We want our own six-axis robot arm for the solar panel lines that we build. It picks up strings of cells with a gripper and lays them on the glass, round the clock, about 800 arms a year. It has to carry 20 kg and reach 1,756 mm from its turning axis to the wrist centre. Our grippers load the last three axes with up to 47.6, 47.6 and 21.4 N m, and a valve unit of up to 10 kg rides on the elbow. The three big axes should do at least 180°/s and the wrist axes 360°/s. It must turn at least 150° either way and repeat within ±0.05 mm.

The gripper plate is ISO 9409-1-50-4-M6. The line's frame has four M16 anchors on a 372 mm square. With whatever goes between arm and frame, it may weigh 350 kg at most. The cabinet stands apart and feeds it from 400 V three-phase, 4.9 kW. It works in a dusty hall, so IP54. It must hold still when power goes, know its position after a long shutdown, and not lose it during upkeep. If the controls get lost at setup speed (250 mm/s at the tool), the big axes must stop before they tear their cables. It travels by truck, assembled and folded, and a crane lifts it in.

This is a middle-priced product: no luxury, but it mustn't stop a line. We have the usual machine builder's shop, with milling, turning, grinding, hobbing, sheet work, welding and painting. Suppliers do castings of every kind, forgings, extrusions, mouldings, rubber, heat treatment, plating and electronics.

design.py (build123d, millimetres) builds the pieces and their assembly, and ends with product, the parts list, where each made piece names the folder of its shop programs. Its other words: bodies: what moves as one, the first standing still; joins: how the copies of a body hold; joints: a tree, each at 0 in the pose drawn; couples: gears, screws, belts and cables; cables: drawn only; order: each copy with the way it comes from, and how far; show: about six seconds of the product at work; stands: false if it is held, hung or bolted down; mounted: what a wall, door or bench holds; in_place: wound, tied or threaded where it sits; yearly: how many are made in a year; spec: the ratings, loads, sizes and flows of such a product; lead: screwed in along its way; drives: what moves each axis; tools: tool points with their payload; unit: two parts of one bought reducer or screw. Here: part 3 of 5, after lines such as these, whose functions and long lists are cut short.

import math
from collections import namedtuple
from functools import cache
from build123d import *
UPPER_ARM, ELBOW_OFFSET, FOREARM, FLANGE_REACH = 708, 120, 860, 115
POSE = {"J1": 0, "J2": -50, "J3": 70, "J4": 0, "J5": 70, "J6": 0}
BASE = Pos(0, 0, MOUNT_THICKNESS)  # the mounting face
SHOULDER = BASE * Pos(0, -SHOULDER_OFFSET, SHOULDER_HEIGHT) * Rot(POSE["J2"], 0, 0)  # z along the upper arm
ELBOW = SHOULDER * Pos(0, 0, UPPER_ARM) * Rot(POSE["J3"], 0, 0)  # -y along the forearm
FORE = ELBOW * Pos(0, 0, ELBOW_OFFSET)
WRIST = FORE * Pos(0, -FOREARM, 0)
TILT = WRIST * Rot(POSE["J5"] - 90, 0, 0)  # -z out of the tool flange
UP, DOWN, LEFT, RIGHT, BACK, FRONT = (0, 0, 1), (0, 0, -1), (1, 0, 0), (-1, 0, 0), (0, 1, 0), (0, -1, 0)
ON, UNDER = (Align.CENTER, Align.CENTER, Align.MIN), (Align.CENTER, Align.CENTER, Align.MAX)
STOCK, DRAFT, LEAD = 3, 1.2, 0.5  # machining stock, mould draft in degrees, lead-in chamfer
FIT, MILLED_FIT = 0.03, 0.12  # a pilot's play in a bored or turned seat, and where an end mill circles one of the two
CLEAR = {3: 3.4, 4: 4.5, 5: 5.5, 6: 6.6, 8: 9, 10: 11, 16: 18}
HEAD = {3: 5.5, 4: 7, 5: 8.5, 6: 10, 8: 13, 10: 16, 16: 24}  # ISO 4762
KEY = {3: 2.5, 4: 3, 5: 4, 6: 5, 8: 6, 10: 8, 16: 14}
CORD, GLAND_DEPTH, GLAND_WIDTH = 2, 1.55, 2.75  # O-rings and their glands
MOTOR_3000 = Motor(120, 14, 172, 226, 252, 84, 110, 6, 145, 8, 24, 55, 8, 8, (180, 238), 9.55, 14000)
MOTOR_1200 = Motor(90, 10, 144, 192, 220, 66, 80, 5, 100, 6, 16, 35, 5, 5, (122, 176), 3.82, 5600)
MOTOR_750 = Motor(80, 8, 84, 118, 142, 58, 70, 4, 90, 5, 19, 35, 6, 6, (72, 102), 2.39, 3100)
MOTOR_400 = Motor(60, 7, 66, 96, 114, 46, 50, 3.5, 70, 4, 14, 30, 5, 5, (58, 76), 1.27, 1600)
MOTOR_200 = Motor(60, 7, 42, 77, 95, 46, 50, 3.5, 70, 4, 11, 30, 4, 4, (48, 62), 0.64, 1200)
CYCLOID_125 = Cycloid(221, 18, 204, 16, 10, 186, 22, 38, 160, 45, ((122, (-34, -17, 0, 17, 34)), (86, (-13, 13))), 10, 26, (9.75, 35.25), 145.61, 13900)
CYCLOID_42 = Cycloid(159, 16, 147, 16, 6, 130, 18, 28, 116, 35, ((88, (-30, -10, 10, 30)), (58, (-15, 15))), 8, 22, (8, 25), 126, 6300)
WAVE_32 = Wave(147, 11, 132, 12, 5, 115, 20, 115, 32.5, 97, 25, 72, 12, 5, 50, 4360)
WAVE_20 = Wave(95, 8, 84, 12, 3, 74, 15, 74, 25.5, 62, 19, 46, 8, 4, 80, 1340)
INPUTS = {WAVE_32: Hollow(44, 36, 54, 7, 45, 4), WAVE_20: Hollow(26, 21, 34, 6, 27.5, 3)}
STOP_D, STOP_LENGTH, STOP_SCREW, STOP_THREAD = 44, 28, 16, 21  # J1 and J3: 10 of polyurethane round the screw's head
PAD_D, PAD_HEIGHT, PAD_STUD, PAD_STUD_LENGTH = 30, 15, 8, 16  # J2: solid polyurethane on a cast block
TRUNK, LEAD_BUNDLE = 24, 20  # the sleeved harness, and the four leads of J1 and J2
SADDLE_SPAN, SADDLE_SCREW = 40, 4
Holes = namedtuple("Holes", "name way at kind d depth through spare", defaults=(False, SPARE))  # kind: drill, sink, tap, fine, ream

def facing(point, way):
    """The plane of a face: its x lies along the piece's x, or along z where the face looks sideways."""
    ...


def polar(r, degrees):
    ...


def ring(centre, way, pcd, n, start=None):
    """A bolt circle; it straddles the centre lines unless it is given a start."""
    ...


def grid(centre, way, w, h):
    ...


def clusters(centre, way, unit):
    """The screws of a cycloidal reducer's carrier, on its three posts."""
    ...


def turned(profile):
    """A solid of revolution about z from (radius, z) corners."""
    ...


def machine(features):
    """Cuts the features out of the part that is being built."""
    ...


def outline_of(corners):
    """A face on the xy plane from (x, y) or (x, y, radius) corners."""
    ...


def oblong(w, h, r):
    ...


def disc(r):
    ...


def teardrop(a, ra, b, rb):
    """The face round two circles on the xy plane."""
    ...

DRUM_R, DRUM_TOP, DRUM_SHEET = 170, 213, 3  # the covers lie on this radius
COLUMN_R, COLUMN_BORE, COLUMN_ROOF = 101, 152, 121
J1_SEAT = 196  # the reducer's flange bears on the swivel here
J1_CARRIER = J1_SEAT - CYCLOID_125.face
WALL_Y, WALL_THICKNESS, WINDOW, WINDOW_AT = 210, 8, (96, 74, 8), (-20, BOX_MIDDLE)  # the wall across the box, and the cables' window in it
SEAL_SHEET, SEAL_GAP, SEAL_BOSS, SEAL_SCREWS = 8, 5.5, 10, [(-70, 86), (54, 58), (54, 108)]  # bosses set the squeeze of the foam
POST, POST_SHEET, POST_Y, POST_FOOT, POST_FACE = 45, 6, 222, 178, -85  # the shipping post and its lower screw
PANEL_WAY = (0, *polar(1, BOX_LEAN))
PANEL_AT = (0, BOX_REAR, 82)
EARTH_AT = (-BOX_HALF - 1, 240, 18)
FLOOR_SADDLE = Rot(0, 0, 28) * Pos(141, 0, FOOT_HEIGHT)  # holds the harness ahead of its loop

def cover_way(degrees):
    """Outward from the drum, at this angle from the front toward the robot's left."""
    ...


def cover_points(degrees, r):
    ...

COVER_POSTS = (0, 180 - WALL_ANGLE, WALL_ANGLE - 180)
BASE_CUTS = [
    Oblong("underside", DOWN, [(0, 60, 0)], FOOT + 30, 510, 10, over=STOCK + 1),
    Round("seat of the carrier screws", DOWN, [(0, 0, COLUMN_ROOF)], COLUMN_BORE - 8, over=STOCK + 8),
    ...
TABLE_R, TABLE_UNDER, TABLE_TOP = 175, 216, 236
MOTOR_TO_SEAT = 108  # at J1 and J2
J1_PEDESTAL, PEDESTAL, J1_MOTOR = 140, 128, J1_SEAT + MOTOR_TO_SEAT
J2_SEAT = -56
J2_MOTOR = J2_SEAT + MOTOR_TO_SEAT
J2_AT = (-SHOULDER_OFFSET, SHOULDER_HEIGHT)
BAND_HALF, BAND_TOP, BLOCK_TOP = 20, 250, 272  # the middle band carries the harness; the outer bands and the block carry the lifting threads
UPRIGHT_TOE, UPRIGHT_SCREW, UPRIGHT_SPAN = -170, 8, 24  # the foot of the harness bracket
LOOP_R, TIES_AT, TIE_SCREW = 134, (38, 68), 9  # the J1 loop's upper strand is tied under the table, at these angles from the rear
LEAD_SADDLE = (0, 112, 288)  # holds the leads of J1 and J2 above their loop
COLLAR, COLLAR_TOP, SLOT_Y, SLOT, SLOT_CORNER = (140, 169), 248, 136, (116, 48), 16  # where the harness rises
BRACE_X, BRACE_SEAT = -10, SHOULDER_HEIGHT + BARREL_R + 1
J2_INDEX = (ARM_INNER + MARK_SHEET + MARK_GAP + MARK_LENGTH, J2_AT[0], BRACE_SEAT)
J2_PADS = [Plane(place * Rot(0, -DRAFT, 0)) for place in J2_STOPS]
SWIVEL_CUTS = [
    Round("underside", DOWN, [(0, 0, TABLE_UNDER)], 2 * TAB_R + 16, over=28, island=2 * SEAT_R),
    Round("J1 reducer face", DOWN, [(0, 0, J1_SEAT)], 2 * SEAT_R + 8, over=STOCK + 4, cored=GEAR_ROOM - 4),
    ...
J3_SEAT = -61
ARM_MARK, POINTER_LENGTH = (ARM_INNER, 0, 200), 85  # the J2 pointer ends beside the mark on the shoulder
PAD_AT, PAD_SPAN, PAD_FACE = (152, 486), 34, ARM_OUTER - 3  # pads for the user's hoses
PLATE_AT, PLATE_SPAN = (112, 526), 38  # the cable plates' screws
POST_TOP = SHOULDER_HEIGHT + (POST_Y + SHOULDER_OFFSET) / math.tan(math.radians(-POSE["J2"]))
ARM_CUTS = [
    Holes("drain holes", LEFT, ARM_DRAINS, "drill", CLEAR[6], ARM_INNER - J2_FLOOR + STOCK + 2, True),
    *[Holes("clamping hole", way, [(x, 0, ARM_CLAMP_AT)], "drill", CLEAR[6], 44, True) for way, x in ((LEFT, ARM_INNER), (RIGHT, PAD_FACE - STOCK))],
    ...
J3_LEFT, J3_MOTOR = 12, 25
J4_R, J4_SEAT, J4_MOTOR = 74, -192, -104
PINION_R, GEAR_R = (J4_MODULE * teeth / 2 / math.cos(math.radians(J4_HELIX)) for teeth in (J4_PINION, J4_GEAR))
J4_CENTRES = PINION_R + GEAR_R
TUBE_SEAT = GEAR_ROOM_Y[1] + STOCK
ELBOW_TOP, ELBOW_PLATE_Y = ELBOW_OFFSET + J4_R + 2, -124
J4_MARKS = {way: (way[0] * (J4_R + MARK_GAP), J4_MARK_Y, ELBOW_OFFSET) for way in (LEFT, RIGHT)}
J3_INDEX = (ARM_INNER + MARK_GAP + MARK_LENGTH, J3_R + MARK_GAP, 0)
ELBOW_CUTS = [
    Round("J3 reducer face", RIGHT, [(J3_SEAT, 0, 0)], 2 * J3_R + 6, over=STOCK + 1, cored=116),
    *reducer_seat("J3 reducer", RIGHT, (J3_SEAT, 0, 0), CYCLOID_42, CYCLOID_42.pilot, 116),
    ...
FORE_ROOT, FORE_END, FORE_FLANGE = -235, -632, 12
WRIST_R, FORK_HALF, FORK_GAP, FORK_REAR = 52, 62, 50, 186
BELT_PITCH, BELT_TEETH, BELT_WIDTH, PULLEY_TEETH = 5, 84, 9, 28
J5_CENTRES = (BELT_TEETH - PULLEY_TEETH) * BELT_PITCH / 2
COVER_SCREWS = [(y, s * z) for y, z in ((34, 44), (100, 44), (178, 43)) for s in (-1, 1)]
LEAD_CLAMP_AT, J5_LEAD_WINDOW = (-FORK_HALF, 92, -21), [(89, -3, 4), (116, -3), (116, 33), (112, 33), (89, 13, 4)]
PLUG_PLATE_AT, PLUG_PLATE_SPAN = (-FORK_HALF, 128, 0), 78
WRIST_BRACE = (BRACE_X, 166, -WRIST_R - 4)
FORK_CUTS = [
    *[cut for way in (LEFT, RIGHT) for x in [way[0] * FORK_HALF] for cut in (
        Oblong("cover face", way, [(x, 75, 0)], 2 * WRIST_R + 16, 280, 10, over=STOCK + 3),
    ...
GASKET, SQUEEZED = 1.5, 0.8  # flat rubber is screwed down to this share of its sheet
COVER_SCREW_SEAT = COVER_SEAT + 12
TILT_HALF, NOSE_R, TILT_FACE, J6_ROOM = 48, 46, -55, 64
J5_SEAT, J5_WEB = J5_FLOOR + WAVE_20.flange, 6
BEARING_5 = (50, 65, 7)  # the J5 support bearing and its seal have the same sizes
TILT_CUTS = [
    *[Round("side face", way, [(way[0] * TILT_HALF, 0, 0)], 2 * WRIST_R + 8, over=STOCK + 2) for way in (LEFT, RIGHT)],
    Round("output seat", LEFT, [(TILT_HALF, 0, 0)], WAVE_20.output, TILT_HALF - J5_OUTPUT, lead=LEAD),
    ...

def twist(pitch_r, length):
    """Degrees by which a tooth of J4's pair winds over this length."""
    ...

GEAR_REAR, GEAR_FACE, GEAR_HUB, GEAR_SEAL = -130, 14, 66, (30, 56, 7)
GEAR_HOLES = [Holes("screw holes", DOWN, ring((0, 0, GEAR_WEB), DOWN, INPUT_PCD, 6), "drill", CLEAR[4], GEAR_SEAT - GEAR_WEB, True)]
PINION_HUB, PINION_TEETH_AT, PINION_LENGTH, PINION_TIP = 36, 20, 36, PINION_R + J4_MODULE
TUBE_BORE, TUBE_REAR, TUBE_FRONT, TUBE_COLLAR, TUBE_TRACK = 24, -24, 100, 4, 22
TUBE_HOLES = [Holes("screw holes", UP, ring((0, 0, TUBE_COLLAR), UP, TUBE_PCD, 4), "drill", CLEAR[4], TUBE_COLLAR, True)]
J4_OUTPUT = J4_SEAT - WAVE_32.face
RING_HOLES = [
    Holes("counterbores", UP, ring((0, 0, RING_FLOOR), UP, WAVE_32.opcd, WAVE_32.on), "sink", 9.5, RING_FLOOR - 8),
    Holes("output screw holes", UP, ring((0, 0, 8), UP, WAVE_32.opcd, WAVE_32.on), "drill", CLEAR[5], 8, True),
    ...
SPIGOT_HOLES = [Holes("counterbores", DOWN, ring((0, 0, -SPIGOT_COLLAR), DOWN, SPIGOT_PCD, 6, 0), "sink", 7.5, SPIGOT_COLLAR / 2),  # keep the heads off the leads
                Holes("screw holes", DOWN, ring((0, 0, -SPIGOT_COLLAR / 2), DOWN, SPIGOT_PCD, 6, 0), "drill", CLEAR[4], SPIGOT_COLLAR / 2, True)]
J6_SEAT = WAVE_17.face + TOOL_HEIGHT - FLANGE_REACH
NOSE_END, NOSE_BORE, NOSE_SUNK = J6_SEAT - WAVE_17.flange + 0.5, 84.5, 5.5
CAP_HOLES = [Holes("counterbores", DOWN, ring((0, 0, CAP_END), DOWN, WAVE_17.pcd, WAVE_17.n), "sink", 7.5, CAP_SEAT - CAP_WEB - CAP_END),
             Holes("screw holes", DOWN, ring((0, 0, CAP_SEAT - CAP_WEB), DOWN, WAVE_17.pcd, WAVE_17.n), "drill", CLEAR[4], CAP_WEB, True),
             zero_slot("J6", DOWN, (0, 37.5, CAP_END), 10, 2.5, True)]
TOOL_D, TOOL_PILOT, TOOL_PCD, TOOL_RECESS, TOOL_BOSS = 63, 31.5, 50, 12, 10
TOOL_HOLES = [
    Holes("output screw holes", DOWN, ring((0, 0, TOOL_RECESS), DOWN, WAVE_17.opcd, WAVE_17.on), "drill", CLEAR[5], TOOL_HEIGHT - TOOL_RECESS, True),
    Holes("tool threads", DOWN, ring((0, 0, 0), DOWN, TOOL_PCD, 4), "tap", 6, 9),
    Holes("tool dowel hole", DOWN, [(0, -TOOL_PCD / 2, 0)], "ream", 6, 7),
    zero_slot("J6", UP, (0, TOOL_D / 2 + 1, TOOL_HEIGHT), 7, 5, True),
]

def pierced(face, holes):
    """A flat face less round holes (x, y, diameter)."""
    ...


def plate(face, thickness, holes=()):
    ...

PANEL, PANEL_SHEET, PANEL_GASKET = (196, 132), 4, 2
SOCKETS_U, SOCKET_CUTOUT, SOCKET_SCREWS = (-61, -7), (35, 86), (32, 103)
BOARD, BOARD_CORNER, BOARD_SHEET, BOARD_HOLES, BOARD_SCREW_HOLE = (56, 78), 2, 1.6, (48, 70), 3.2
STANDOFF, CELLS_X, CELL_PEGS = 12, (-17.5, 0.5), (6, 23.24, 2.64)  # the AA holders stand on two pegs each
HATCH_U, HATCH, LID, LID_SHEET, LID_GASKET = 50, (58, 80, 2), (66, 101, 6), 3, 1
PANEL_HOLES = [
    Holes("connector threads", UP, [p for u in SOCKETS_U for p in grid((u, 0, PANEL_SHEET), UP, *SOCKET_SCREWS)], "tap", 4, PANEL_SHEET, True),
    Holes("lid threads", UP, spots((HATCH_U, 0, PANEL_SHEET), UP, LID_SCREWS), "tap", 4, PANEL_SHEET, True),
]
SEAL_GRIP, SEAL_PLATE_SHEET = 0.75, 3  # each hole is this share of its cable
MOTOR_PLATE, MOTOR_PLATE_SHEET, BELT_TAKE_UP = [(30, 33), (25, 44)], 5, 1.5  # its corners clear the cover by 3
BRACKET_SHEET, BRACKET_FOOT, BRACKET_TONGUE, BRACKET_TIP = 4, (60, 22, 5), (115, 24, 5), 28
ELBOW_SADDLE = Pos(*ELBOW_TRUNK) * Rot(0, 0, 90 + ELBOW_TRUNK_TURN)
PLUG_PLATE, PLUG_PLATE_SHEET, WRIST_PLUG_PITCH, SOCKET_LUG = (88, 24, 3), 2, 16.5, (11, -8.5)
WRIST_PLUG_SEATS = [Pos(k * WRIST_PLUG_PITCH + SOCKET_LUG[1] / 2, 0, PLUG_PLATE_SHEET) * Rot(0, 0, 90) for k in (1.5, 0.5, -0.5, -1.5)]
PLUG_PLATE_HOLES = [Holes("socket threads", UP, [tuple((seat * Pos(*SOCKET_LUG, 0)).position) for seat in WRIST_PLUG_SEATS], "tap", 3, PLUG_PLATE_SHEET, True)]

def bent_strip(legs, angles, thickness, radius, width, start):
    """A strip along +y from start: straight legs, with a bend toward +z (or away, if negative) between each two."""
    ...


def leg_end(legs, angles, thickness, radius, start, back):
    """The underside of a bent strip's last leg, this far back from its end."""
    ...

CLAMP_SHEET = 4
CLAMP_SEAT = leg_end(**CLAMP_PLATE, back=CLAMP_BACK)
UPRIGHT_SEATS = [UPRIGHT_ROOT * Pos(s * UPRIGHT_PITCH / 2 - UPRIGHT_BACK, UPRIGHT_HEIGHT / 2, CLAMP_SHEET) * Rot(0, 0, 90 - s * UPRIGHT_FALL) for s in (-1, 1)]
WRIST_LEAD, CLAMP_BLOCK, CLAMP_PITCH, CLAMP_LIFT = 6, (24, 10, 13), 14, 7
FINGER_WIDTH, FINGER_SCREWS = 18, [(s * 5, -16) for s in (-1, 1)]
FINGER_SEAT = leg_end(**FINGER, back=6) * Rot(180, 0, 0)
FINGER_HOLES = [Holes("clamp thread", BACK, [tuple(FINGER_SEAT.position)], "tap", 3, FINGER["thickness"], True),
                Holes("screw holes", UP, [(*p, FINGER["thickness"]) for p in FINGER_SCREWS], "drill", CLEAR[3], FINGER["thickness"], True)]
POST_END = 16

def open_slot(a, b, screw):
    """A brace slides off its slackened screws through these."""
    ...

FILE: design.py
def post_outline():
    length = POST_TOP - POST_FOOT
    return (Pos(length / 2, 0) * oblong(length + 2 * POST_END, POST, 4) - [open_slot((u, 0), (u, POST), 8) for u in (0, length)]).face()


@cache
def make_arm_post():
    """Ties the upper arm to the base for shipping."""
    return plate(post_outline(), POST_SHEET)


BRACE_SHEET, BRACE_WIDTH, BRACE_BEND, BRACE_TOE, BRACE_HEEL = 4, 30, 5, 14, 24


def brace_sizes():
    """Legs and bends of the wrist brace, which lies on the shoulder and under the wrist; its y is the robot's -y."""
    top = BASE.inverse() * WRIST * Pos(*WRIST_BRACE)
    tilt = -(POSE["J2"] + POSE["J3"])
    a = Vector(BRACE_HEEL, BRACE_SHEET / 2)
    b = Vector(J2_AT[0] - top.position.Y, top.position.Z - BRACE_SEAT) + Vector(polar(BRACE_SHEET / 2, tilt - 90)) - Vector(polar(BRACE_HEEL, tilt))
    rise = math.degrees(math.atan2(b.Y - a.Y, b.X - a.X))
    cuts = [(BRACE_BEND + BRACE_SHEET / 2) * math.tan(math.radians(abs(t)) / 2) for t in (rise, tilt - rise)]
    return dict(legs=(BRACE_TOE + BRACE_HEEL - cuts[0], (b - a).length - sum(cuts), BRACE_TOE + BRACE_HEEL - cuts[1]), angles=(rise, tilt - rise), thickness=BRACE_SHEET, radius=BRACE_BEND, start=-BRACE_TOE)


BRACE_HEAD = leg_end(**brace_sizes(), back=BRACE_TOE)


@cache
def make_wrist_brace():
    """Ties the wrist to the shoulder for shipping."""
    with BuildPart() as piece:
        add(bent_strip(**brace_sizes(), width=BRACE_WIDTH))
        for place, screw in ((Location(), 8), (BRACE_HEAD, 6)):
            extrude(place * open_slot((0, 0), (BRACE_WIDTH, 0), screw), BRACE_SHEET + 1, both=True, mode=Mode.SUBTRACT)
    return piece.part


# ---------------------------------------------------------------- servo motors (flange on z = 0, shaft up, sockets toward +x)
OUTLET_DEPTH = 5.5  # the wrist motors' leads leave through sunk grommets
LEAD_CHANNEL = 20  # width of the channel to the J6 motor's tail; its two leads lie in it side by side while it goes into the tilt housing


def shoulder_of(m):
    """Height of the shaft's shoulder."""
    return max(m.boss + 1, 5)


def motor_section(m, inset=0):
    """The fluted square body; its corners are cut back for the driver."""
    with BuildSketch() as body:
        Rectangle(m.side - inset, m.side - inset)
        with PolarLocations(m.pcd / 2 + m.side / 2, 4, 45):
            SlotCenterToCenter(m.side, HEAD[m.screw] + 3, mode=Mode.SUBTRACT)
        with PolarLocations(m.pcd / 2 + m.side / 2 + 1, 4, 45):
            Rectangle(m.side, m.side, mode=Mode.SUBTRACT)
    return body.sketch


def socket_size(m, k):
    """Diameter and height of the power (0) or encoder (1) socket. The wrist motors have flying leads instead."""
    return ((22, 10), (16, 10))[k] if m.side >= 90 else (12, 4) if m.side > 60 else (8, 0)


def socket_base(m, k):
    return m.cap / 2 if m.sockets[k] > m.brake else m.side / 2 - 0.5


@cache
def make_motor_stator(m):
    """Flange, front bearing and wound stator of a servo motor."""
    with BuildPart() as stator:
        extrude(oblong(m.side, m.side, m.side / 12), m.flange, DOWN)
        extrude(motor_section(m, 1), m.stator, DOWN)
        with Locations((0, 0, -m.flange - 5)):
            for turn in range(4):
                with Locations(Rot(0, 0, 90 * turn)), Locations([(m.side / 2, v * m.side / 5.5, 0) for v in (-1, 1)]):
                    Box(3, m.side / 22, min(m.stator, m.sockets[0] - 10) - m.flange - 10, align=UNDER, mode=Mode.SUBTRACT)
        add(turned([(0, 0), ((m.pilot - FIT) / 2, 0), ((m.pilot - FIT) / 2, m.boss - LEAD), (m.pilot / 2 - LEAD, m.boss), (0, m.boss)]))
        machine([Holes("screw holes", UP, ring((0, 0, 0), UP, m.pcd, 4), "drill", CLEAR[m.screw], m.flange, True)])
        with Locations((0, 0, -m.flange - 8)):
            Cylinder(m.side / 4 + 0.5, m.stator - m.flange - 16, align=UNDER, mode=Mode.SUBTRACT)
        Cylinder(m.shaft / 2 + 3.03, 3 * m.stator, mode=Mode.SUBTRACT)
        motor_sockets(m, 0, m.stator)
    return stator.part


def motor_sockets(m, start, end):
    for k, z in enumerate(m.sockets):
        d, height = socket_size(m, k)
        if start < z < end:
            with Locations(facing((socket_base(m, k), 0, -z), LEFT).location):
                if height:
                    Cylinder(d / 2, height, align=ON)
                else:
                    Cylinder(d / 2, OUTLET_DEPTH, align=UNDER, mode=Mode.SUBTRACT)


FINGER_FOOT = Plane((MOTOR_200.side / 2 - 0.5, 0, -sum(MOTOR_200.sockets) / 2), x_dir=UP, z_dir=LEFT)
FINGER_THREADS = Holes("outlet threads", LEFT, [tuple(FINGER_FOOT.from_local_coords((*p, 0))) for p in FINGER_SCREWS], "tap", 3, 5)


@cache
def make_motor_brake(m):
    """The spring brake's housing and coil; 24 V lifts it."""
    with BuildPart() as brake:
        extrude(Pos(0, 0, -m.stator) * motor_section(m, 3), 1.5, DOWN)
        extrude(Pos(0, 0, -m.stator - 1.5) * motor_section(m, 1), m.brake - m.stator - 1.5, DOWN)
        with Locations((0, 0, -m.stator - 6)):
            Cylinder(m.side / 3.2 + 1, 5, align=UNDER, mode=Mode.SUBTRACT)
        Cylinder(m.shaft / 2 + 3.03, 3 * m.length, mode=Mode.SUBTRACT)
        motor_sockets(m, m.stator, m.brake)
        if m is MOTOR_200:
            with Locations((socket_base(m, 0), 0, -m.sockets[0])):
                Box(2 * OUTLET_DEPTH, LEAD_CHANNEL, m.brake - m.sockets[0], align=UNDER, mode=Mode.SUBTRACT)
            machine([FINGER_THREADS])
    return brake.part


@cache
def make_motor_encoder(m):
    """The multi-turn absolute encoder under its cap."""
    with BuildPart() as cap:
        extrude(Pos(0, 0, -m.brake) * oblong(m.cap, m.cap, m.cap / 4), m.length - m.brake, DOWN)
        chamfer(cap.faces().sort_by(Axis.Z)[0].edges(), 2.5)
        with Locations((0, 0, -m.brake)):
            Cylinder(m.cap / 2 - 7, 10, align=UNDER, mode=Mode.SUBTRACT)
        motor_sockets(m, m.brake, m.length)
    return cap.part


def key_place(m):
    """Length of the key, and the height of its middle."""
    length = 2 * round(m.reach * 0.28)
    return length, m.reach - 2 - length / 2


def key_height(m):
    return min(m.key, 7)


@cache
def make_motor_rotor(m):
    """Shaft, magnet rotor, brake disc and code disc."""
    r, journal, step = (m.shaft - 0.02) / 2, m.shaft / 2 + 3, shoulder_of(m)
    discs = [(m.side / 4, m.flange + 9, m.stator - 9), (m.side / 3.2, m.stator + 6.5, m.stator + 10.5)]
    with BuildPart() as rotor:
        add(turned([(0, m.reach), (r - LEAD, m.reach), (r, m.reach - LEAD), (r, step), (journal, step),
                    *[p for radius, a, b in discs for p in ((journal, -a), (radius, -a), (radius, -b), (journal, -b))],
                    (journal, -m.brake - 4), (m.cap / 2 - 9, -m.brake - 4), (m.cap / 2 - 9, -m.brake - 6), (0, -m.brake - 6)]))
        add(make_key(m).moved(key_seat(m)), mode=Mode.SUBTRACT)
        machine([Holes("end thread", UP, [(0, 0, m.reach)], "tap", m.tap, 2 * m.tap + 2)])
    return rotor.part


def key_seat(m):
    return facing((m.shaft / 2 - 0.57 * key_height(m), 0, key_place(m)[1]), LEFT).location


@cache
def make_key(m):
    """Parallel key, DIN 6885 A."""
    half = (key_place(m)[0] - m.key) / 2
    with BuildPart() as key:
        extrude(teardrop((-half, 0), m.key / 2, (half, 0), m.key / 2), key_height(m), UP)
    return key.part


def keyway_top(m):
    return m.shaft / 2 + 0.43 * key_height(m) + 0.2


def plug_size(m, k):
    """Diameter of a motor plug, height of its outlet above the socket's foot, and length of the outlet."""
    return ((28, 30, 46), (20, 26, 36))[k] if m.side >= 90 else (16, 13, 22)


@cache
def make_angle_plug(d, height, outlet, socket):
    """A keyed right-angle motor plug: its coupling ring screws onto the socket, and the cable leaves along +x."""
    with BuildPart() as plug:
        add(turned([(0, socket[1]), (socket[0] / 2, socket[1]), (socket[0] / 2, 0), (d / 2, 0), (d / 2, height * 0.4), (d / 2 - 2, height * 0.4 + 1), (d / 2 - 2, height + d / 2 - 4), (d / 2 - 4, height + d / 2 - 2), (0, height + d / 2 - 2)]))
        add(facing((0, 0, height), LEFT) * turned([(0, 0), (d / 2 - 3, 0), (d / 2 - 3, outlet * 0.55), (d / 2 - 1.5, outlet * 0.55), (d / 2 - 1.5, outlet * 0.8), (d / 2 - 3.5, outlet), (0, outlet)]))
    return plug.part


WRIST_SOCKET, WRIST_PLUG, PLUG_NOSE, SOCKET_LUG_SHEET = (20, 10, 14), 12, (10, 8, 12), 2  # two rows of four contacts, 3 apart


@cache
def make_wrist_socket():
    """The harness's half of a wrist connector; the lead leaves along +x, and a lug is screwed down beside it."""
    length, width, height = WRIST_SOCKET
    with BuildPart() as socket:
        Box(*WRIST_SOCKET, align=(Align.MIN, Align.CENTER, Align.MIN))
        extrude(teardrop((SOCKET_LUG[0], 2 - width / 2), 4, SOCKET_LUG, 2.9), SOCKET_LUG_SHEET, UP)
        with Locations((0, 0, height / 2)):
            Box(*(v + 0.1 for v in PLUG_NOSE), align=(Align.MIN, Align.CENTER, Align.CENTER), mode=Mode.SUBTRACT)
        with Locations((3, 0, height)):  # the latch's catch
            Box(3, 3, 0.7, align=ON)
        machine([Holes("screw hole", UP, [(*SOCKET_LUG, SOCKET_LUG_SHEET)], "drill", 3.2, SOCKET_LUG_SHEET, True)])
    return socket.part


@cache
def make_wrist_plug():
    """The motor's half, keyed to its own socket, with a thumb latch."""
    _, width, height = WRIST_SOCKET
    with BuildPart() as plug:
        with Locations((0, 0, height / 2)):
            Box(WRIST_PLUG, width - 0.4, height - 0.4, align=(Align.MAX, Align.CENTER, Align.CENTER))
            Box(*PLUG_NOSE, align=(Align.MIN, Align.CENTER, Align.CENTER))
        latch = [(-7, -1), (-5, -1), (-5, 1), (4.6, 1), (4.6, 0.1), (5.5, 0.1), (8, 1.5), (8, 2), (-12, 3), (-12, 2), (-7, 1.5)]
        extrude(Plane.XZ * Pos(0, height) * outline_of(latch), 2, both=True)
    return plug.part


def seated(at, way, x):
    """The place of a part whose z points this way, and its x that way."""
    return Plane(at, x_dir=x, z_dir=way).location


MOTORS = {
    "J1": (MOTOR_3000, BASE * seated((0, 0, J1_MOTOR), DOWN, BACK)),
    "J2": (MOTOR_3000, BASE * seated((J2_MOTOR, *J2_AT), RIGHT, DOWN)),
    "J3": (MOTOR_1200, ELBOW * seated((J3_MOTOR, 0, 0), RIGHT, FRONT)),
    "J4": (MOTOR_750, FORE * seated((J4_CENTRES, J4_MOTOR, 0), FRONT, LEFT)),
    "J5": (MOTOR_400, WRIST * seated((FORK_HALF, J5_CENTRES, 0), LEFT, FRONT)),
    "J6": (MOTOR_200, TILT * seated((0, 0, TILT_FACE), DOWN, RIGHT)),
}


# ---------------------------------------------------------------- reducers (the flange's seat on z = 0, the output up); teeth aren't drawn
def carrier_threads(u):
    return Holes("carrier threads", UP, clusters((0, 0, u.face), UP, u), "tap", u.bolt, 2 * u.bolt + 2)


def carrier_ring(u):
    """The bore of the O-ring in the carrier's face. It lies inside the screws, so that their holes stay dry."""
    return u.clusters[1][0] - 2 * u.bolt - 2

@cache
def make_cycloid_case(u):
    """Pin ring, with the outer races of the two main bearings and the lip seal."""
    r, bore = (u.pilot - FIT) / 2, u.carrier / 2 + 0.03
    with BuildPart() as case:
        add(turned([(bore, -u.depth), (r - 1, -u.depth), (r, 1 - u.depth), (r, 0), (u.od / 2, 0), (u.od / 2, u.flange - 1), (u.od / 2 - 1, u.flange), (r, u.flange), (r, u.front - 1), (r - 1, u.front),
                    (bore, u.front), (bore, u.flange - 4), (bore - 8, u.flange - 4), (bore - 8, -6), (bore, -6)]))
        machine([Holes("screw holes", UP, ring((0, 0, u.flange), UP, u.pcd, u.n), "drill", CLEAR[u.screw], u.flange, True)])
    return case.part


@cache
def make_cycloid_carrier(u):
    """Carrier, with its cycloid discs, three cranks and their spur gears."""
    r, bore, groove = (u.carrier - FIT) / 2, u.radii[0] + 4, carrier_ring(u) / 2
    with BuildPart() as carrier:
        add(turned([(bore, -u.depth - 2), (r, -u.depth - 2), (r, -6.05), (r - 8.5, -6.05), (r - 8.5, u.flange - 3.95), (r, u.flange - 3.95), (r, u.face - LEAD), (r - LEAD, u.face),
                    (groove + GLAND_WIDTH, u.face), (groove + GLAND_WIDTH, u.face - GLAND_DEPTH), (groove, u.face - GLAND_DEPTH), (groove, u.face), (bore, u.face)]))
        with Locations((0, 0, -u.spur)), PolarLocations(sum(u.radii), 3, 60):
            Cylinder(u.radii[1] - 0.2, 9, align=UNDER)
            Cylinder(u.radii[0], 24)
        machine([carrier_threads(u)])
    return carrier.part


def input_tip(u, gap):
    return gap - u.spur + 1


@cache
def make_input_gear(u, m, gap):
    """The reducer's input gear, bored and keyed for the motor, whose flange is gap from the reducer's seat."""
    step, hub, tip = shoulder_of(m), m.shaft / 2 + 7, input_tip(u, gap)
    with BuildPart() as gear:
        add(turned([(m.shaft / 2 + LEAD, step), (hub, step), (hub, m.reach + 3), (u.radii[0], m.reach + 9), (u.radii[0], tip - LEAD), (u.radii[0] - LEAD, tip),
                    (CLEAR[m.tap] / 2, tip), (CLEAR[m.tap] / 2, m.reach + 1), (m.shaft / 2, m.reach + 1), (m.shaft / 2, step + LEAD)]))
        Box(keyway_top(m), m.key, m.reach + 1, align=(Align.MIN, Align.CENTER, Align.MIN), mode=Mode.SUBTRACT)
    return gear.part


def wave_threads(u):
    return Holes("output threads", UP, ring((0, 0, u.face), UP, u.opcd, u.on), "tap", u.bolt, 9)


def wave_room(u):
    """Radius of the flexspline's cup, where it begins, and the radius of the housing's rear opening."""
    return u.output / 2 - 3, max(3 - u.depth, -20), INPUTS[u].shaft / 2 + 0.03 if u in INPUTS else 21


@cache
def make_wave_housing(u):
    """Circular spline, with the outer ring of the crossed roller bearing and its seal."""
    cup, start, opening = wave_room(u)
    rear, body, bore = (u.rear - FIT) / 2, (u.body - FIT) / 2, u.output / 2 + 0.03
    with BuildPart() as housing:
        add(turned([(opening, -u.depth), (rear - LEAD, -u.depth), (rear, LEAD - u.depth), (rear, 0), (u.od / 2, 0), (u.od / 2, u.flange), (body, u.flange), (body, u.front - LEAD), (body - LEAD, u.front),
                    (bore, u.front), (bore, u.face - 8), (bore + 3, u.face - 10), (bore, u.face - 12), (cup + 0.3, u.face - 13.5), (cup + 0.3, start - 0.5), (opening, start - 0.5)]))
        machine([Holes("screw holes", UP, ring((0, 0, u.flange), UP, u.pcd, u.n), "drill", CLEAR[u.screw], u.flange, True)])
    return housing.part


@cache
def make_wave_output(u):
    """Flexspline, with the inner ring of the crossed roller bearing."""
    cup, start, opening = wave_room(u)
    r = (u.output - FIT) / 2
    closed = [(8, u.face - 13), (8, u.face - 9.5), (0, u.face - 9.5), (0, u.face - 4), (TOOL_BOSS / 2, u.face - 4), (TOOL_BOSS / 2, u.face)]
    middle = [(opening, u.face - 13), (opening, u.face)] if u in INPUTS else closed
    with BuildPart() as output:
        add(turned([*middle, (r - LEAD, u.face), (r, u.face - LEAD), (r, u.face - 8.05), (r + 2.95, u.face - 10), (r, u.face - 11.95), (cup, u.face - 13.4), (cup, start), (cup - 0.8, start), (cup - 0.8, u.face - 13)]))
        machine([wave_threads(u)])
    return output.part


def input_threads(u):
    shaft = INPUTS[u]
    return Holes("input threads", DOWN, ring((0, 0, -u.depth - shaft.reach), DOWN, shaft.pcd, 6), "tap", shaft.screw, shaft.reach - 0.5, True)


@cache
def make_wave_generator(u):
    """The oval cam in its bearing: on a hollow shaft at J4 and J5, on the motor's own at J6."""
    cup, start, _ = wave_room(u)
    cam = cup - 0.85
    with BuildPart() as generator:
        if u in INPUTS:
            shaft = INPUTS[u]
            low, top, bore, r, end = -u.depth - shaft.reach, u.face + 1, shaft.bore / 2, shaft.shaft / 2, (shaft.end - FIT) / 2
            add(turned([(bore, low), (end - LEAD, low), (end, low + LEAD), (end, -u.depth - 0.5), (r, -u.depth - 0.5), (r, start), (cam, start), (cam, start + 12), (r, start + 12), (r, top), (bore, top)]))
            machine([input_threads(u)])
        else:
            low, top, bore = J6_SEAT - TILT_FACE + shoulder_of(MOTOR_200), J6_SEAT - TILT_FACE + MOTOR_200.reach + 0.5, MOTOR_200.shaft / 2
            add(turned([(bore + 0.3, low), (10, low), (10, start), (cam, start), (cam, start + 8), (10, start + 8), (10, top), (bore, top), (bore, low + 0.3)]))
            Box(keyway_top(MOTOR_200), MOTOR_200.key, 60, align=(Align.MIN, Align.CENTER, Align.CENTER), mode=Mode.SUBTRACT)
    return generator.part


# ---------------------------------------------------------------- the J5 belt drive, HTD 5M
BELT_BACK, BELT_LAND, BELT_TOOTH = 1.17, 0.57, [(0.58, 1.94), (1.07, 1.61), (1.44, 0.97), (1.6, 0)]
PULLEY_OD, PULLEY_GROOVE, PULLEY_FLANGE = PULLEY_TEETH * BELT_PITCH / math.pi - 2 * BELT_LAND, 2.16, 48
PULLEY_WIDTH, PULLEY_WEB, PULLEY_HUB, PULLEY_WASHER = 10, 3, 28, (5.5, 18, 2)
J5_INPUT = J5_SEAT + WAVE_20.depth + INPUTS[WAVE_20].reach  # the end of the hollow input shaft, and the middle of the belt
PULLEY_HOLES = [Holes("screw holes", UP, ring((0, 0, PULLEY_WEB), UP, INPUTS[WAVE_20].pcd, 6), "drill", CLEAR[3], PULLEY_WEB, True)]
HUB_FOOT, HUB_END = (FORK_HALF + z - J5_INPUT for z in (shoulder_of(MOTOR_400), MOTOR_400.reach + 0.5))


def pulley_outline():
    groove = outline_of([(0.3, 1.68), (-PULLEY_GROOVE, 1.53, 1.48), (-PULLEY_GROOVE, -1.53, 1.48), (0.3, -1.68)])
    return disc(PULLEY_OD / 2) - [Rot(0, 0, k * 360 / PULLEY_TEETH) * Pos(PULLEY_OD / 2, 0) * groove for k in range(PULLEY_TEETH)]


@cache
def make_motor_pulley():
    """Keyed, and drawn against the shaft's shoulder by a sunk end screw."""
    with BuildPart() as pulley:
        extrude(pulley_outline(), PULLEY_WIDTH / 2, both=True)
        with Locations([(0, 0, s * (PULLEY_WIDTH + 1) / 2) for s in (-1, 1)]):
            Cylinder(PULLEY_FLANGE / 2, 1)
        with Locations((0, 0, HUB_FOOT)):
            Cylinder(PULLEY_HUB / 2, -HUB_FOOT, align=ON)
            Cylinder(MOTOR_400.shaft / 2, -HUB_FOOT, align=ON, mode=Mode.SUBTRACT)
            Box(keyway_top(MOTOR_400), MOTOR_400.key, -HUB_FOOT, align=(Align.MIN, Align.CENTER, Align.MIN), mode=Mode.SUBTRACT)
        with Locations((0, 0, HUB_END)):
            Cylinder(PULLEY_WASHER[1] / 2 + 2, PULLEY_WIDTH, align=ON, mode=Mode.SUBTRACT)
    return pulley.part


@cache
def make_reducer_pulley():
    """Centred on the hollow input shaft, and screwed to its end."""
    shaft = INPUTS[WAVE_20]
    with BuildPart() as pulley:
        extrude(pulley_outline(), PULLEY_WIDTH / 2, both=True)
        Cylinder(shaft.bore / 2, PULLEY_WIDTH, mode=Mode.SUBTRACT)
        Cylinder(shaft.end / 2, PULLEY_WIDTH, align=UNDER, mode=Mode.SUBTRACT)
        with Locations((0, 0, PULLEY_WEB)):
            Cylinder(shaft.end / 2, PULLEY_WIDTH, align=ON, mode=Mode.SUBTRACT)
        machine(PULLEY_HOLES)
    return pulley.part


@cache
def make_belt():
    r = PULLEY_TEETH * BELT_PITCH / (2 * math.pi)

    def along(s, h):
        half, s = divmod(s, BELT_TEETH * BELT_PITCH / 2)
        x, y = (s, r + h) if s < J5_CENTRES else (J5_CENTRES + (r + h) * math.sin((s - J5_CENTRES) / r), (r + h) * math.cos((s - J5_CENTRES) / r))
        return (J5_CENTRES - x, -y, 0) if half % 2 else (x, y, 0)

    tooth = [(-u, h) for u, h in BELT_TOOTH[::-1]] + BELT_TOOTH + [(BELT_PITCH / 2, 0)]
    inside = Wire.make_polygon([along((k + 0.5) * BELT_PITCH + u, -BELT_LAND - h) for k in range(BELT_TEETH) for u, h in tooth])
    with BuildPart() as belt:
        extrude(Face(teardrop((0, 0), r + BELT_BACK, (J5_CENTRES, 0), r + BELT_BACK).outer_wire(), [inside]), BELT_WIDTH / 2, both=True)
    return belt.part


# ---------------------------------------------------------------- standard parts
def socket_of(af, top, depth):
    return Solid.extrude(Pos(0, 0, top) * outline_of([polar(af / math.sqrt(3), 60 * k) for k in range(6)]), (0, 0, -depth))


@cache
def make_screw(kind, d, length):
    """ISO 4762 cap screw or ISO 7380 button screw."""
    shank, r = [(0, -length), (d / 2 - 0.6, -length), (d / 2, 0.6 - length), (d / 2, 0)], HEAD[d] / 2
    head, key, depth = {"ISO4762": ([(r, 0), (r, 0.9 * d), (r - 0.09 * d, d), (0, d)], KEY[d], 0.55 * d),
                        "ISO7380": ([(0.95 * d, 0), (0.95 * d, 0.08 * d), (0.86 * d, 0.22 * d), (0.66 * d, 0.43 * d), (0.38 * d, 0.55 * d), (0, 0.55 * d)], 0.6 * d, 0.33 * d)}[kind]
    with BuildPart() as screw:
        add(turned(shank + head))
        add(socket_of(key, head[-1][1], depth), mode=Mode.SUBTRACT)
    return screw.part


@cache
def make_ring(bore, outside, height):
    """A washer, standing on z = 0."""
    with BuildPart() as piece:
        Cylinder(outside / 2, height, align=ON)
        Hole(bore / 2)
    return piece.part


STANDOFF_THREAD = Holes("thread", UP, [(0, 0, STANDOFF)], "tap", 3, 7.5)


@cache
def make_standoff():
    """Self-clinching, and blind at its head."""
    with BuildPart() as standoff:
        Cylinder(2.1, STANDOFF, align=ON)
        Cylinder(2.15, 1, align=ON)  # the hexagon head that is pressed into the sheet
        machine([STANDOFF_THREAD])
    return standoff.part


@cache
def make_dowel(d, length):
    with BuildPart() as pin:
        Cylinder(d / 2, length, align=ON)
        chamfer(pin.edges().filter_by(GeomType.CIRCLE), d / 10)
    return pin.part


@cache
def make_o_ring(bore):
    with BuildPart() as seal:
        Torus((bore + CORD) / 2, CORD / 2)
    return seal.part


@cache
def make_lip_seal(shaft, bore, height):
    """Its open side, and its lip, look up."""
    a, b = shaft / 2, bore / 2
    with BuildPart() as seal:
        add(turned([(a + 1, 0), (b, 0), (b, height), (b - 1.5, height), (b - 1.5, 1.5), (a + 2.2, 1.5), (a + 2.2, height - 1), (a + 0.8, height - 1), (a, height - 2), (a, height - 2.6), (a + 1, 2)]))
    return seal.part


@cache
def make_bearing_ring(outer):
    """One ring of the sealed 6810; the balls and the seals are drawn with the outer one."""
    a, b, h = BEARING_5[0] / 2, BEARING_5[1] / 2, BEARING_5[2]
    race = [(a + 2.2, 0.5), (a + 2.2, 2), (a + 1.5, h / 2), (a + 2.2, h - 2), (a + 2.2, h - 0.5)]
    with BuildPart() as piece:
        if outer:
            add(turned([*((r + 0.03, z) for r, z in race), (b - 1.8, h - 0.5), (b - 1.8, h), (b - 0.3, h), (b, h - 0.3), (b, 0.3), (b - 0.3, 0), (b - 1.8, 0), (b - 1.8, 0.5)]))
        else:
            add(turned([(a + 2.2, 0), *race, (a + 2.2, h), (a + 0.3, h), (a, h - 0.3), (a, 0.3), (a + 0.3, 0)]))
    return piece.part


@cache
def make_grease_plug():
    """DIN 908, M10 x 1, with a seal bonded under its collar."""
    with BuildPart() as plug:
        add(turned([(0, -8), (4.4, -8), (5, -7.4), (5, 0), (7, 0), (7, 2.5), (6.5, 3), (0, 3)]))
        add(socket_of(5, 3, 5), mode=Mode.SUBTRACT)
    return plug.part


STOP_SEAT = STOP_LENGTH - STOP_SCREW


@cache
def make_stop_sleeve():
    """The screw clamps its steel bush, and lies sunk in the polyurethane."""
    bore, recess = STOP_SCREW / 2 + 0.2, HEAD[STOP_SCREW] / 2 + 0.2
    with BuildPart() as sleeve:
        add(turned([(bore, 0), (STOP_D / 2, 0), (STOP_D / 2, STOP_LENGTH - 1), (STOP_D / 2 - 1, STOP_LENGTH), (recess, STOP_LENGTH), (recess, STOP_SEAT), (bore, STOP_SEAT)]))
    return sleeve.part


@cache
def make_stop_pad():
    """Polyurethane, bonded to a steel disc with a stud."""
    r, stud = PAD_D / 2, PAD_STUD / 2
    with BuildPart() as pad:
        add(turned([(0, -PAD_STUD_LENGTH), (stud - 0.6, -PAD_STUD_LENGTH), (stud, 0.6 - PAD_STUD_LENGTH), (stud, 0), (r, 0), (r, PAD_HEIGHT - 1.5), (r - 1.5, PAD_HEIGHT), (0, PAD_HEIGHT)]))
    return pad.part


SADDLE_SHEET, TIE_FOOT, TIE_LIFT = 1.5, 2, 5 + TRUNK / 2


@cache
def make_harness_tie():
    """A screwed mount with its cable tie, which is closed round the harness later; the harness runs along y."""
    with BuildPart() as tie:
        extrude(Pos(0, TIE_SCREW / 2) * oblong(12, TIE_SCREW + 11, 2), TIE_FOOT, UP)
        Box(12, 9, TIE_LIFT - TRUNK / 2, align=ON)
        extrude(Plane.XZ * Pos(0, TIE_LIFT) * (disc(TRUNK / 2 + 1.6) - disc(TRUNK / 2 + 0.1)), 3.8, both=True)
        with Locations((0, TIE_SCREW)):
            Hole(CLEAR[4] / 2)
    return tie.part


@cache
def make_saddle(d=TRUNK):
    """A two-hole saddle clip; the cables run along y."""
    r = d / 2 + 0.2  # its rubber lining, which grips them, isn't drawn
    with BuildPart() as saddle:
        Box(SADDLE_SPAN + 12, 16, SADDLE_SHEET, align=ON)
        extrude(Plane.XZ * teardrop((0, -20), r + SADDLE_SHEET, (0, r), r + SADDLE_SHEET), 8, both=True)
        extrude(Plane.XZ * teardrop((0, -20), r, (0, r), r), 8, both=True, mode=Mode.SUBTRACT)
        Box(60, 20, 40, align=UNDER, mode=Mode.SUBTRACT)
        with GridLocations(SADDLE_SPAN, 0, 2, 1):
            Hole(CLEAR[SADDLE_SCREW] / 2)
    return saddle.part


INSERT_PITCH, INSERT_LENGTH = 7.5, 12


@cache
def make_tube_insert():
    """Shuts the cable tube, and grips the four wrist leads; it is slit to each, so that it goes on behind their sockets."""
    with BuildPart() as insert:
        Cylinder(TUBE_BORE / 2 + 0.5, INSERT_LENGTH, align=ON)
        with GridLocations(INSERT_PITCH, INSERT_PITCH, 2, 2):
            Hole(0.45 * WRIST_LEAD)
    return insert.part


@cache
def make_lead_clamp():
    """Holds the two J6 leads, which run along y; its two halves are drawn as one."""
    with BuildPart() as clamp:
        Box(*CLAMP_BLOCK, align=ON)
        extrude([Plane.XZ * Pos(s * CLAMP_PITCH / 2, CLAMP_LIFT) * disc(WRIST_LEAD / 2) for s in (-1, 1)], CLAMP_BLOCK[1], both=True, mode=Mode.SUBTRACT)
        Hole(CLEAR[3] / 2)
    return clamp.part


LUG_SHEET, LUG_BARREL = 1, (24, 5)


@cache
def make_earth_lug():
    """A cranked ring lug for M8; its barrel lies along x."""
    with BuildPart() as lug:
        extrude(teardrop((0, 0), 7, (8.5, 0), 3), LUG_SHEET, UP)
        extrude(Plane.XZ * outline_of([(9, 0), (11, 0), (14, LUG_BARREL[1]), (12, LUG_BARREL[1])]), 2.5, both=True)
        add(facing((12, 0, LUG_BARREL[1]), LEFT) * turned([(0, 0), (2.8, 0), (2.8, LUG_BARREL[0] - 12), (0, LUG_BARREL[0] - 12)]))
        Hole(4.2)
    return lug.part


@cache
def make_slot_grommet():
    """Lines the whole depth of the swivel's slot."""
    depth = COLLAR_TOP - TABLE_UNDER
    with BuildPart() as grommet:
        extrude(oblong(*SLOT, SLOT_CORNER), depth, DOWN)
        extrude(oblong(SLOT[0] + 6, SLOT[1] + 6, SLOT_CORNER + 3), 1.5, UP)
        extrude(oblong(SLOT[0] - 3, SLOT[1] - 3, SLOT_CORNER - 1.5), depth, both=True, mode=Mode.SUBTRACT)
    return grommet.part


CONNECTOR, CONNECTOR_FLANGE, CONNECTOR_BACK, CONNECTOR_GASKET = (43, 113, 4), 5, 14, 1.25


@cache
def make_connector_gasket():
    return plate(pierced(oblong(*CONNECTOR) - oblong(*SOCKET_CUTOUT, 2), [(x, y, CLEAR[4]) for x, y, _ in grid((0, 0, 0), UP, *SOCKET_SCREWS)]), CONNECTOR_GASKET)


@cache
def make_connector():
    """Size 16B bulkhead housing with its insert and its two locking levers."""
    with BuildPart() as connector:
        extrude(oblong(*CONNECTOR), CONNECTOR_FLANGE, UP)
        extrude(oblong(41, 93, 4), 27, UP)
        extrude(Pos(0, 0, 27) * oblong(35, 86, 2), 14, DOWN, mode=Mode.SUBTRACT)
        extrude(Pos(0, 0, -CONNECTOR_BACK) * oblong(33, 78, 2), CONNECTOR_BACK + 24, UP)
        with Locations([(s * 21.2, t * 28, 17) for s in (-1, 1) for t in (-1, 1)]):
            Box(3, 20, 14)
        machine([Holes("screw holes", UP, grid((0, 0, CONNECTOR_FLANGE), UP, *SOCKET_SCREWS), "drill", CLEAR[4], CONNECTOR_FLANGE, True)])
    return connector.part


# ---------------------------------------------------------------- where the pieces sit
def on(frame, way, points, lift=0):
    return [frame * facing(p, way).location * Pos(0, 0, lift) for p in points]


def at(frame, features, name, lift=0):
    """A place over each of the features of this name."""
    return [place for f in features if f.name == name for place in on(frame, f.way, f.at, lift)]


FLIP = Rot(180, 0, 0)
J1_UNIT, J2_CASE = on(BASE, DOWN, [(0, 0, J1_SEAT)]) + on(BASE, RIGHT, [(J2_SEAT, *J2_AT)])
J2_OUTPUT, J3_OUTPUT = on(SHOULDER, RIGHT, [(J2_SEAT, 0, 0), (J3_SEAT, 0, UPPER_ARM)])
J3_CASE, = on(ELBOW, RIGHT, [(J3_SEAT, 0, 0)])
J4_UNIT, RING, TUBE, GEAR = on(FORE, FRONT, [(0, y, 0) for y in (J4_SEAT, J4_OUTPUT, TUBE_SEAT, GEAR_REAR)])
J5_UNIT = WRIST * seated((J5_SEAT, 0, 0), RIGHT, UP)
J5_OUT = TILT * seated((J5_SEAT, 0, 0), RIGHT, UP)
J6_UNIT = TILT * seated((0, 0, J6_SEAT), DOWN, RIGHT)
TOOL = TILT * Pos(0, 0, -FLANGE_REACH)
J5_SPIGOT = WRIST * seated((-FORK_HALF, 0, 0), LEFT, UP)
J5_BEARING = TILT * seated((BEARING_5[2] - TILT_HALF, 0, 0), LEFT, UP)
J5_PLATE = WRIST * seated((FORK_HALF, J5_CENTRES, 0), LEFT, BACK)
HALF_TOOTH = Rot(0, 0, 180 / PULLEY_TEETH)
PULLEYS = [WRIST * seated((J5_INPUT, y, 0), LEFT, FRONT) * HALF_TOOTH for y in (J5_CENTRES, 0)]
J5_CAM = PULLEYS[1] * Pos(0, 0, J5_SEAT - J5_INPUT) * FLIP
J4_TURN = Rot(0, 0, -twist(PINION_R, J4_MOTOR - shoulder_of(MOTOR_750) - PINION_TEETH_AT - GEAR_REAR))  # a tooth of the pinion stands in a gap of the gear
ROTORS = {j: place * {"J4": J4_TURN, "J5": HALF_TOOTH}.get(j, Location()) for j, (_, place) in MOTORS.items()}
PINION = ROTORS["J4"] * Pos(0, 0, shoulder_of(MOTOR_750))
PINION_WASHER = (6.6, 25, 4)  # it bridges the pinion's bore, and clamps the hub against the shaft's shoulder
CAM_WASHER, CAM_WASHER_PLACE = (5.3, 15, 1.2), ROTORS["J6"] * Pos(0, 0, MOTOR_200.reach + 0.5)
PANEL_SEAT, = on(BASE, PANEL_WAY, [PANEL_AT])
PANEL_PLACE = PANEL_SEAT * Pos(0, 0, SQUEEZED * PANEL_GASKET)
CONNECTORS = [PANEL_PLACE * Pos(u, 0, PANEL_SHEET + SQUEEZED * CONNECTOR_GASKET) for u in SOCKETS_U]
LID_PLACE = PANEL_PLACE * Pos(HATCH_U, 0, PANEL_SHEET + SQUEEZED * LID_GASKET)
BOARD_PLACE = LID_PLACE * Pos(0, 0, LID_SHEET - STANDOFF) * Rot(0, 180, 0)
EARTH_LUG = BASE * seated(EARTH_AT, RIGHT, BACK) * Pos(0, 0, 1.6)
BOX_SEAL = BASE * seated((0, WALL_Y + (SEAL_GAP + SEAL_SHEET) / 2, 0), FRONT, LEFT)
SEAL_PLATE = BASE * seated((0, WALL_Y + SEAL_GAP + SEAL_PLATE_SHEET, 0), FRONT, LEFT)
PLUG_PLATE_PLACE, = on(WRIST, RIGHT, [PLUG_PLATE_AT])
WRIST_PLUGS = [PLUG_PLATE_PLACE * seat for seat in WRIST_PLUG_SEATS]
FINGER_PLACE = MOTORS["J6"][1] * FINGER_FOOT.location
LEAD_CLAMPS = [*on(WRIST, RIGHT, [LEAD_CLAMP_AT]), FINGER_PLACE * FINGER_SEAT]
SIDES = [WRIST, WRIST * Rot(0, 180, 0)]
CABLE_PLATES = [SHOULDER * seated((PAD_FACE, 0, z), RIGHT, x) for z, x in zip(PLATE_AT, (BACK, FRONT))]
ELBOW_BRACKET = ELBOW * Pos(0, 0, ELBOW_TOP)
HARNESS_BRACKET = BASE * Pos(UPRIGHT_TOE, 0, BAND_TOP) * Rot(0, 0, -90)
SADDLES = [*[HARNESS_BRACKET * seat for seat in UPRIGHT_SEATS], *[place * CLAMP_SEAT * FLIP for place in CABLE_PLATES], ELBOW_BRACKET * ELBOW_SADDLE * FLIP, BASE * FLOOR_SADDLE]
LEAD_SADDLE_PLACE, = on(BASE, BACK, [LEAD_SADDLE])
STOPS = at(BASE, BASE_CUTS, "stop thread") + at(SHOULDER, ARM_CUTS, "J3 stop thread")
STOP_PADS = [BASE * pad.location for pad in J2_PADS]
# J1 takes 900 g of grease, J2 780, J3 370 and J4 200. A fifth or more of each closed room stays air, which gives way as the grease warms
GREASE_PLUGS = [*at(BASE, BASE_CUTS, "J1 grease inlet thread"), *[p for name in ("J1 grease outlet", "J2 grease inlet") for p in at(BASE, SWIVEL_CUTS, name + " thread")],
                *[p for name in ("J2", "J3") for p in at(SHOULDER, ARM_CUTS, name + " grease outlet")],
                *[p for name in ("J3 grease inlet", "J4 grease inlet", "J4 grease outlet") for p in at(ELBOW, ELBOW_CUTS, name + " thread")]]
ARM_POST = BASE * seated((POST_FACE, POST_Y, POST_FOOT), LEFT, UP)
WRIST_BRACE_PLACE = BASE * Pos(BRACE_X, J2_AT[0], BRACE_SEAT) * Rot(0, 0, 180)
J2_POINTER, *ZERO_MARKS = [frame * seated(point, way, Vector(tongue).cross(Vector(way))) for frame, point, way, tongue in (
    (SHOULDER, ARM_MARK, LEFT, DOWN), (BASE, J2_INDEX, UP, RIGHT), (ELBOW, J3_INDEX, BACK, RIGHT), *[(ELBOW, point, way, FRONT) for way, point in J4_MARKS.items()])]
OUTLETS = {"J1": (180, 125), "J2": (-90, -90), "J3": (90, 90), "J4": (90, 90)}  # each plug's turn, from the motor's tail
J3_GAP = J3_MOTOR - J3_SEAT


def plug_place(joint, k):
    m, place = MOTORS[joint]
    return place * seated((socket_base(m, k), 0, -m.sockets[k]), LEFT, DOWN) * Rot(0, 0, OUTLETS.get(joint, (0, 0))[k])


def plug(joint, k):
    m = MOTORS[joint][0]
    return plug_place(joint, k) * make_angle_plug(*plug_size(m, k), socket_size(m, k))


def o_ring(place, bore, side, face=0):
    """An O-ring in a gland that lies above (1) or below (-1) a face."""
    return place * Pos(0, 0, face + side * GLAND_DEPTH / 2) * make_o_ring(bore)


def under(place, sheet):
    """The place of a flat gasket that is squeezed under this one."""
    return place * Pos(0, 0, -(1 + SQUEEZED) * sheet / 2)


def motor_screws(joint):
    m, place = MOTORS[joint]
    return on(place, DOWN, ring((0, 0, -m.flange), DOWN, m.pcd, 4))


def case_screws(place, u):
    return on(place, UP, ring((0, 0, u.flange), UP, u.pcd, u.n))


def pair_on(places, span, sheet):
    return [place * Pos(s * span / 2, 0, sheet) for place in places for s in (-1, 1)]


FOOT_WASHER = (16.2, 24.4, 3.5)
CAP, BUTTON, PAINTED, BLACK, ZINC = "ISO4762", "ISO7380", "#f39a12 paint", "blackened steel", "zinc steel"
# Cap screws in the joints are class 12.9. All but the earth, holding-down and brace screws go in with threadlocker, which also seals the through threads.
# name: (standard, thread, length, finish, body, places)
SCREWS = {
    "J1 case screw": (CAP, 10, 35, BLACK, "swivel", case_screws(J1_UNIT, CYCLOID_125)),
    "J1 carrier screw": (CAP, 10, 50, BLACK, "base", at(J1_UNIT, [carrier_threads(CYCLOID_125)], "carrier threads", J1_CARRIER - COLUMN_ROOF)),
    "J1 motor screw": (CAP, 8, 25, ZINC, "swivel", motor_screws("J1")),
    "J1 gear screw": (CAP, 8, 40, BLACK, "J1 rotor", [ROTORS["J1"] * Pos(0, 0, input_tip(CYCLOID_125, MOTOR_TO_SEAT))]),
    "J2 case screw": (CAP, 10, 35, PAINTED, "swivel", case_screws(J2_CASE, CYCLOID_125)),
    "J2 carrier screw": (CAP, 10, 35, PAINTED, "upper arm", at(SHOULDER, ARM_CUTS, "J2 carrier screw holes")),
    "J2 motor screw": (CAP, 8, 25, ZINC, "swivel", motor_screws("J2")),
    "J2 gear screw": (CAP, 8, 40, BLACK, "J2 rotor", [ROTORS["J2"] * Pos(0, 0, input_tip(CYCLOID_125, MOTOR_TO_SEAT))]),
    "J3 case screw": (CAP, 6, 25, PAINTED, "elbow", case_screws(J3_CASE, CYCLOID_42)),
    "J3 carrier screw": (CAP, 8, 30, PAINTED, "upper arm", at(SHOULDER, ARM_CUTS, "J3 carrier screw holes")),
    "J3 motor screw": (CAP, 6, 20, ZINC, "elbow", motor_screws("J3")),
    "J3 gear screw": (CAP, 5, 40, BLACK, "J3 rotor", [ROTORS["J3"] * Pos(0, 0, input_tip(CYCLOID_42, J3_GAP))]),
    "J4 case screw": (CAP, 5, 20, PAINTED, "elbow", case_screws(J4_UNIT, WAVE_32)),
    "J4 output screw": (CAP, 5, 16, BLACK, "forearm", at(RING, RING_HOLES, "output screw holes")),
    "J4 motor screw": (CAP, 5, 16, ZINC, "elbow", motor_screws("J4")),
    "J4 gear screw": (CAP, 4, 12, BLACK, "J4 input", at(GEAR, GEAR_HOLES, "screw holes")),
    "J4 pinion screw": (CAP, 6, 20, BLACK, "J4 rotor", [PINION * Pos(0, 0, PINION_LENGTH + PINION_WASHER[2])]),
    "Cable tube screw": (CAP, 4, 10, BLACK, "elbow", at(TUBE, TUBE_HOLES, "screw holes")),
    "Forearm screw": (CAP, 8, 25, PAINTED, "forearm", at(RING, RING_HOLES, "forearm threads", FORE_FLANGE)),
    "Wrist screw": (CAP, 5, 20, PAINTED, "forearm", at(WRIST, FORK_CUTS, "neck threads", 10)),
    "J5 case screw": (CAP, 3, 14, BLACK, "forearm", at(WRIST, FORK_CUTS, "J5 reducer threads", WAVE_20.flange)),
    "J5 output screw": (CAP, 4, 12, BLACK, "tilt", at(J5_OUT, [wave_threads(WAVE_20)], "output threads", J5_WEB)),
    "J5 spigot screw": (CAP, 4, 10, BLACK, "forearm", at(J5_SPIGOT, SPIGOT_HOLES, "screw holes")),
    "J5 motor screw": (CAP, 4, 12, ZINC, "forearm", motor_screws("J5")),
    "J5 plate screw": (CAP, 4, 12, ZINC, "forearm", at(WRIST, FORK_CUTS, "motor plate threads", MOTOR_PLATE_SHEET + 0.8)),
    "Motor pulley screw": (CAP, 5, 12, BLACK, "J5 rotor", [PULLEYS[0] * Pos(0, 0, HUB_END + PULLEY_WASHER[2])]),
    "Reducer pulley screw": (CAP, 3, 8, BLACK, "J5 input", at(PULLEYS[1], PULLEY_HOLES, "screw holes")),
    "Left cover screw": (CAP, 4, 20, PAINTED, "forearm", on(SIDES[0], LEFT, [(COVER_SCREW_SEAT, *p) for p in COVER_SCREWS])),
    "Right cover screw": (CAP, 4, 20, PAINTED, "forearm", on(SIDES[1], LEFT, [(COVER_SCREW_SEAT, *p) for p in COVER_SCREWS])),
    "J6 motor screw": (CAP, 4, 16, ZINC, "tilt", motor_screws("J6")),
    "J6 cam screw": (BUTTON, 4, 10, BLACK, "J6 rotor", [CAM_WASHER_PLACE * Pos(0, 0, CAM_WASHER[2])]),
    "Nose screw": (CAP, 5, 20, BLACK, "tilt", at(TILT, TILT_CUTS, "nose threads", TILT_FACE - J6_SEAT - NOSE_SUNK)),
    "J6 case screw": (CAP, 4, 30, PAINTED, "tilt", at(TILT, CAP_HOLES, "screw holes")),
    "Flange screw": (CAP, 5, 12, BLACK, "flange", at(TOOL, TOOL_HOLES, "output screw holes")),

    "Front cover screw": (BUTTON, 5, 12, PAINTED, "base", on(BASE, cover_way(0), cover_points(0, DRUM_R + 2 * DRUM_SHEET))),
    "Left drum screw": (BUTTON, 5, 10, PAINTED, "base", on(BASE, cover_way(COVER_POSTS[1]), cover_points(COVER_POSTS[1], DRUM_R + DRUM_SHEET))),
    "Right drum screw": (BUTTON, 5, 10, PAINTED, "base", on(BASE, cover_way(COVER_POSTS[2]), cover_points(COVER_POSTS[2], DRUM_R + 2 * DRUM_SHEET))),
    "Panel screw": (CAP, 5, 12, ZINC, "base", at(BASE, BASE_CUTS, "panel threads", SQUEEZED * PANEL_GASKET + PANEL_SHEET)),
    "Connector screw": (CAP, 4, 10, ZINC, "base", at(PANEL_PLACE, PANEL_HOLES, "connector threads", SQUEEZED * CONNECTOR_GASKET + CONNECTOR_FLANGE)),
    "Lid screw": (CAP, 4, 8, ZINC, "base", at(PANEL_PLACE, PANEL_HOLES, "lid threads", SQUEEZED * LID_GASKET + LID_SHEET)),
    "Seal plate screw": (CAP, 4, 10, ZINC, "base", at(BASE, BASE_CUTS, "seal plate threads", SEAL_PLATE_SHEET)),
    "Lead clamp screw": (CAP, 3, 20, ZINC, "forearm", [LEAD_CLAMPS[0] * Pos(0, 0, CLAMP_BLOCK[2])]),
    "Finger clamp screw": (CAP, 3, 16, ZINC, "tilt", [LEAD_CLAMPS[1] * Pos(0, 0, CLAMP_BLOCK[2])]),
    "Finger screw": (BUTTON, 3, 6, ZINC, "tilt", at(FINGER_PLACE, FINGER_HOLES, "screw holes")),
    "Plug plate screw": (CAP, 4, 8, ZINC, "forearm", at(WRIST, FORK_CUTS, "plug plate threads", PLUG_PLATE_SHEET)),
    "Socket screw": (CAP, 3, 6, ZINC, "forearm", at(PLUG_PLATE_PLACE, PLUG_PLATE_HOLES, "socket threads", SOCKET_LUG_SHEET)),
    "Board screw": (CAP, 3, 8, ZINC, "base", on(BOARD_PLACE, UP, grid((0, 0, BOARD_SHEET), UP, *BOARD_HOLES))),
    "Earth screw": (CAP, 8, 16, "nickel", "base", [EARTH_LUG * Pos(0, 0, LUG_SHEET + 2)]),
    "J1 stop screw": (CAP, STOP_SCREW, 30, BLACK, "base", [STOPS[0] * Pos(0, 0, STOP_SEAT)]),
    "J3 stop screw": (CAP, STOP_SCREW, 30, BLACK, "upper arm", [STOPS[1] * Pos(0, 0, STOP_SEAT)]),
    "Base saddle screw": (CAP, SADDLE_SCREW, 8, ZINC, "base", at(BASE, BASE_CUTS, "saddle threads", SADDLE_SHEET)),
    "Swivel saddle screw": (CAP, SADDLE_SCREW, 6, ZINC, "swivel", pair_on(SADDLES[:2], SADDLE_SPAN, SADDLE_SHEET)),
    "Harness bracket screw": (BUTTON, 6, 12, ZINC, "swivel", at(BASE, SWIVEL_CUTS, "bracket threads", CLAMP_SHEET)),
    "Tie screw": (BUTTON, 4, 8, ZINC, "swivel", at(BASE, SWIVEL_CUTS, "tie threads", TIE_FOOT)),
    "Lead saddle screw": (CAP, SADDLE_SCREW, 8, ZINC, "swivel", at(BASE, SWIVEL_CUTS, "lead saddle threads", SADDLE_SHEET)),
    "Arm saddle screw": (CAP, SADDLE_SCREW, 6, ZINC, "upper arm", pair_on(SADDLES[2:4], SADDLE_SPAN, SADDLE_SHEET)),
    "Elbow saddle screw": (CAP, SADDLE_SCREW, 6, ZINC, "elbow", pair_on(SADDLES[4:5], SADDLE_SPAN, SADDLE_SHEET)),
    "Cable plate screw": (BUTTON, 6, 12, ZINC, "upper arm", at(SHOULDER, ARM_CUTS, "cable plate threads", CLAMP_SHEET)),
    "Bracket screw": (BUTTON, 6, 12, ZINC, "elbow", at(ELBOW, ELBOW_CUTS, "cable plate threads", BRACKET_SHEET)),
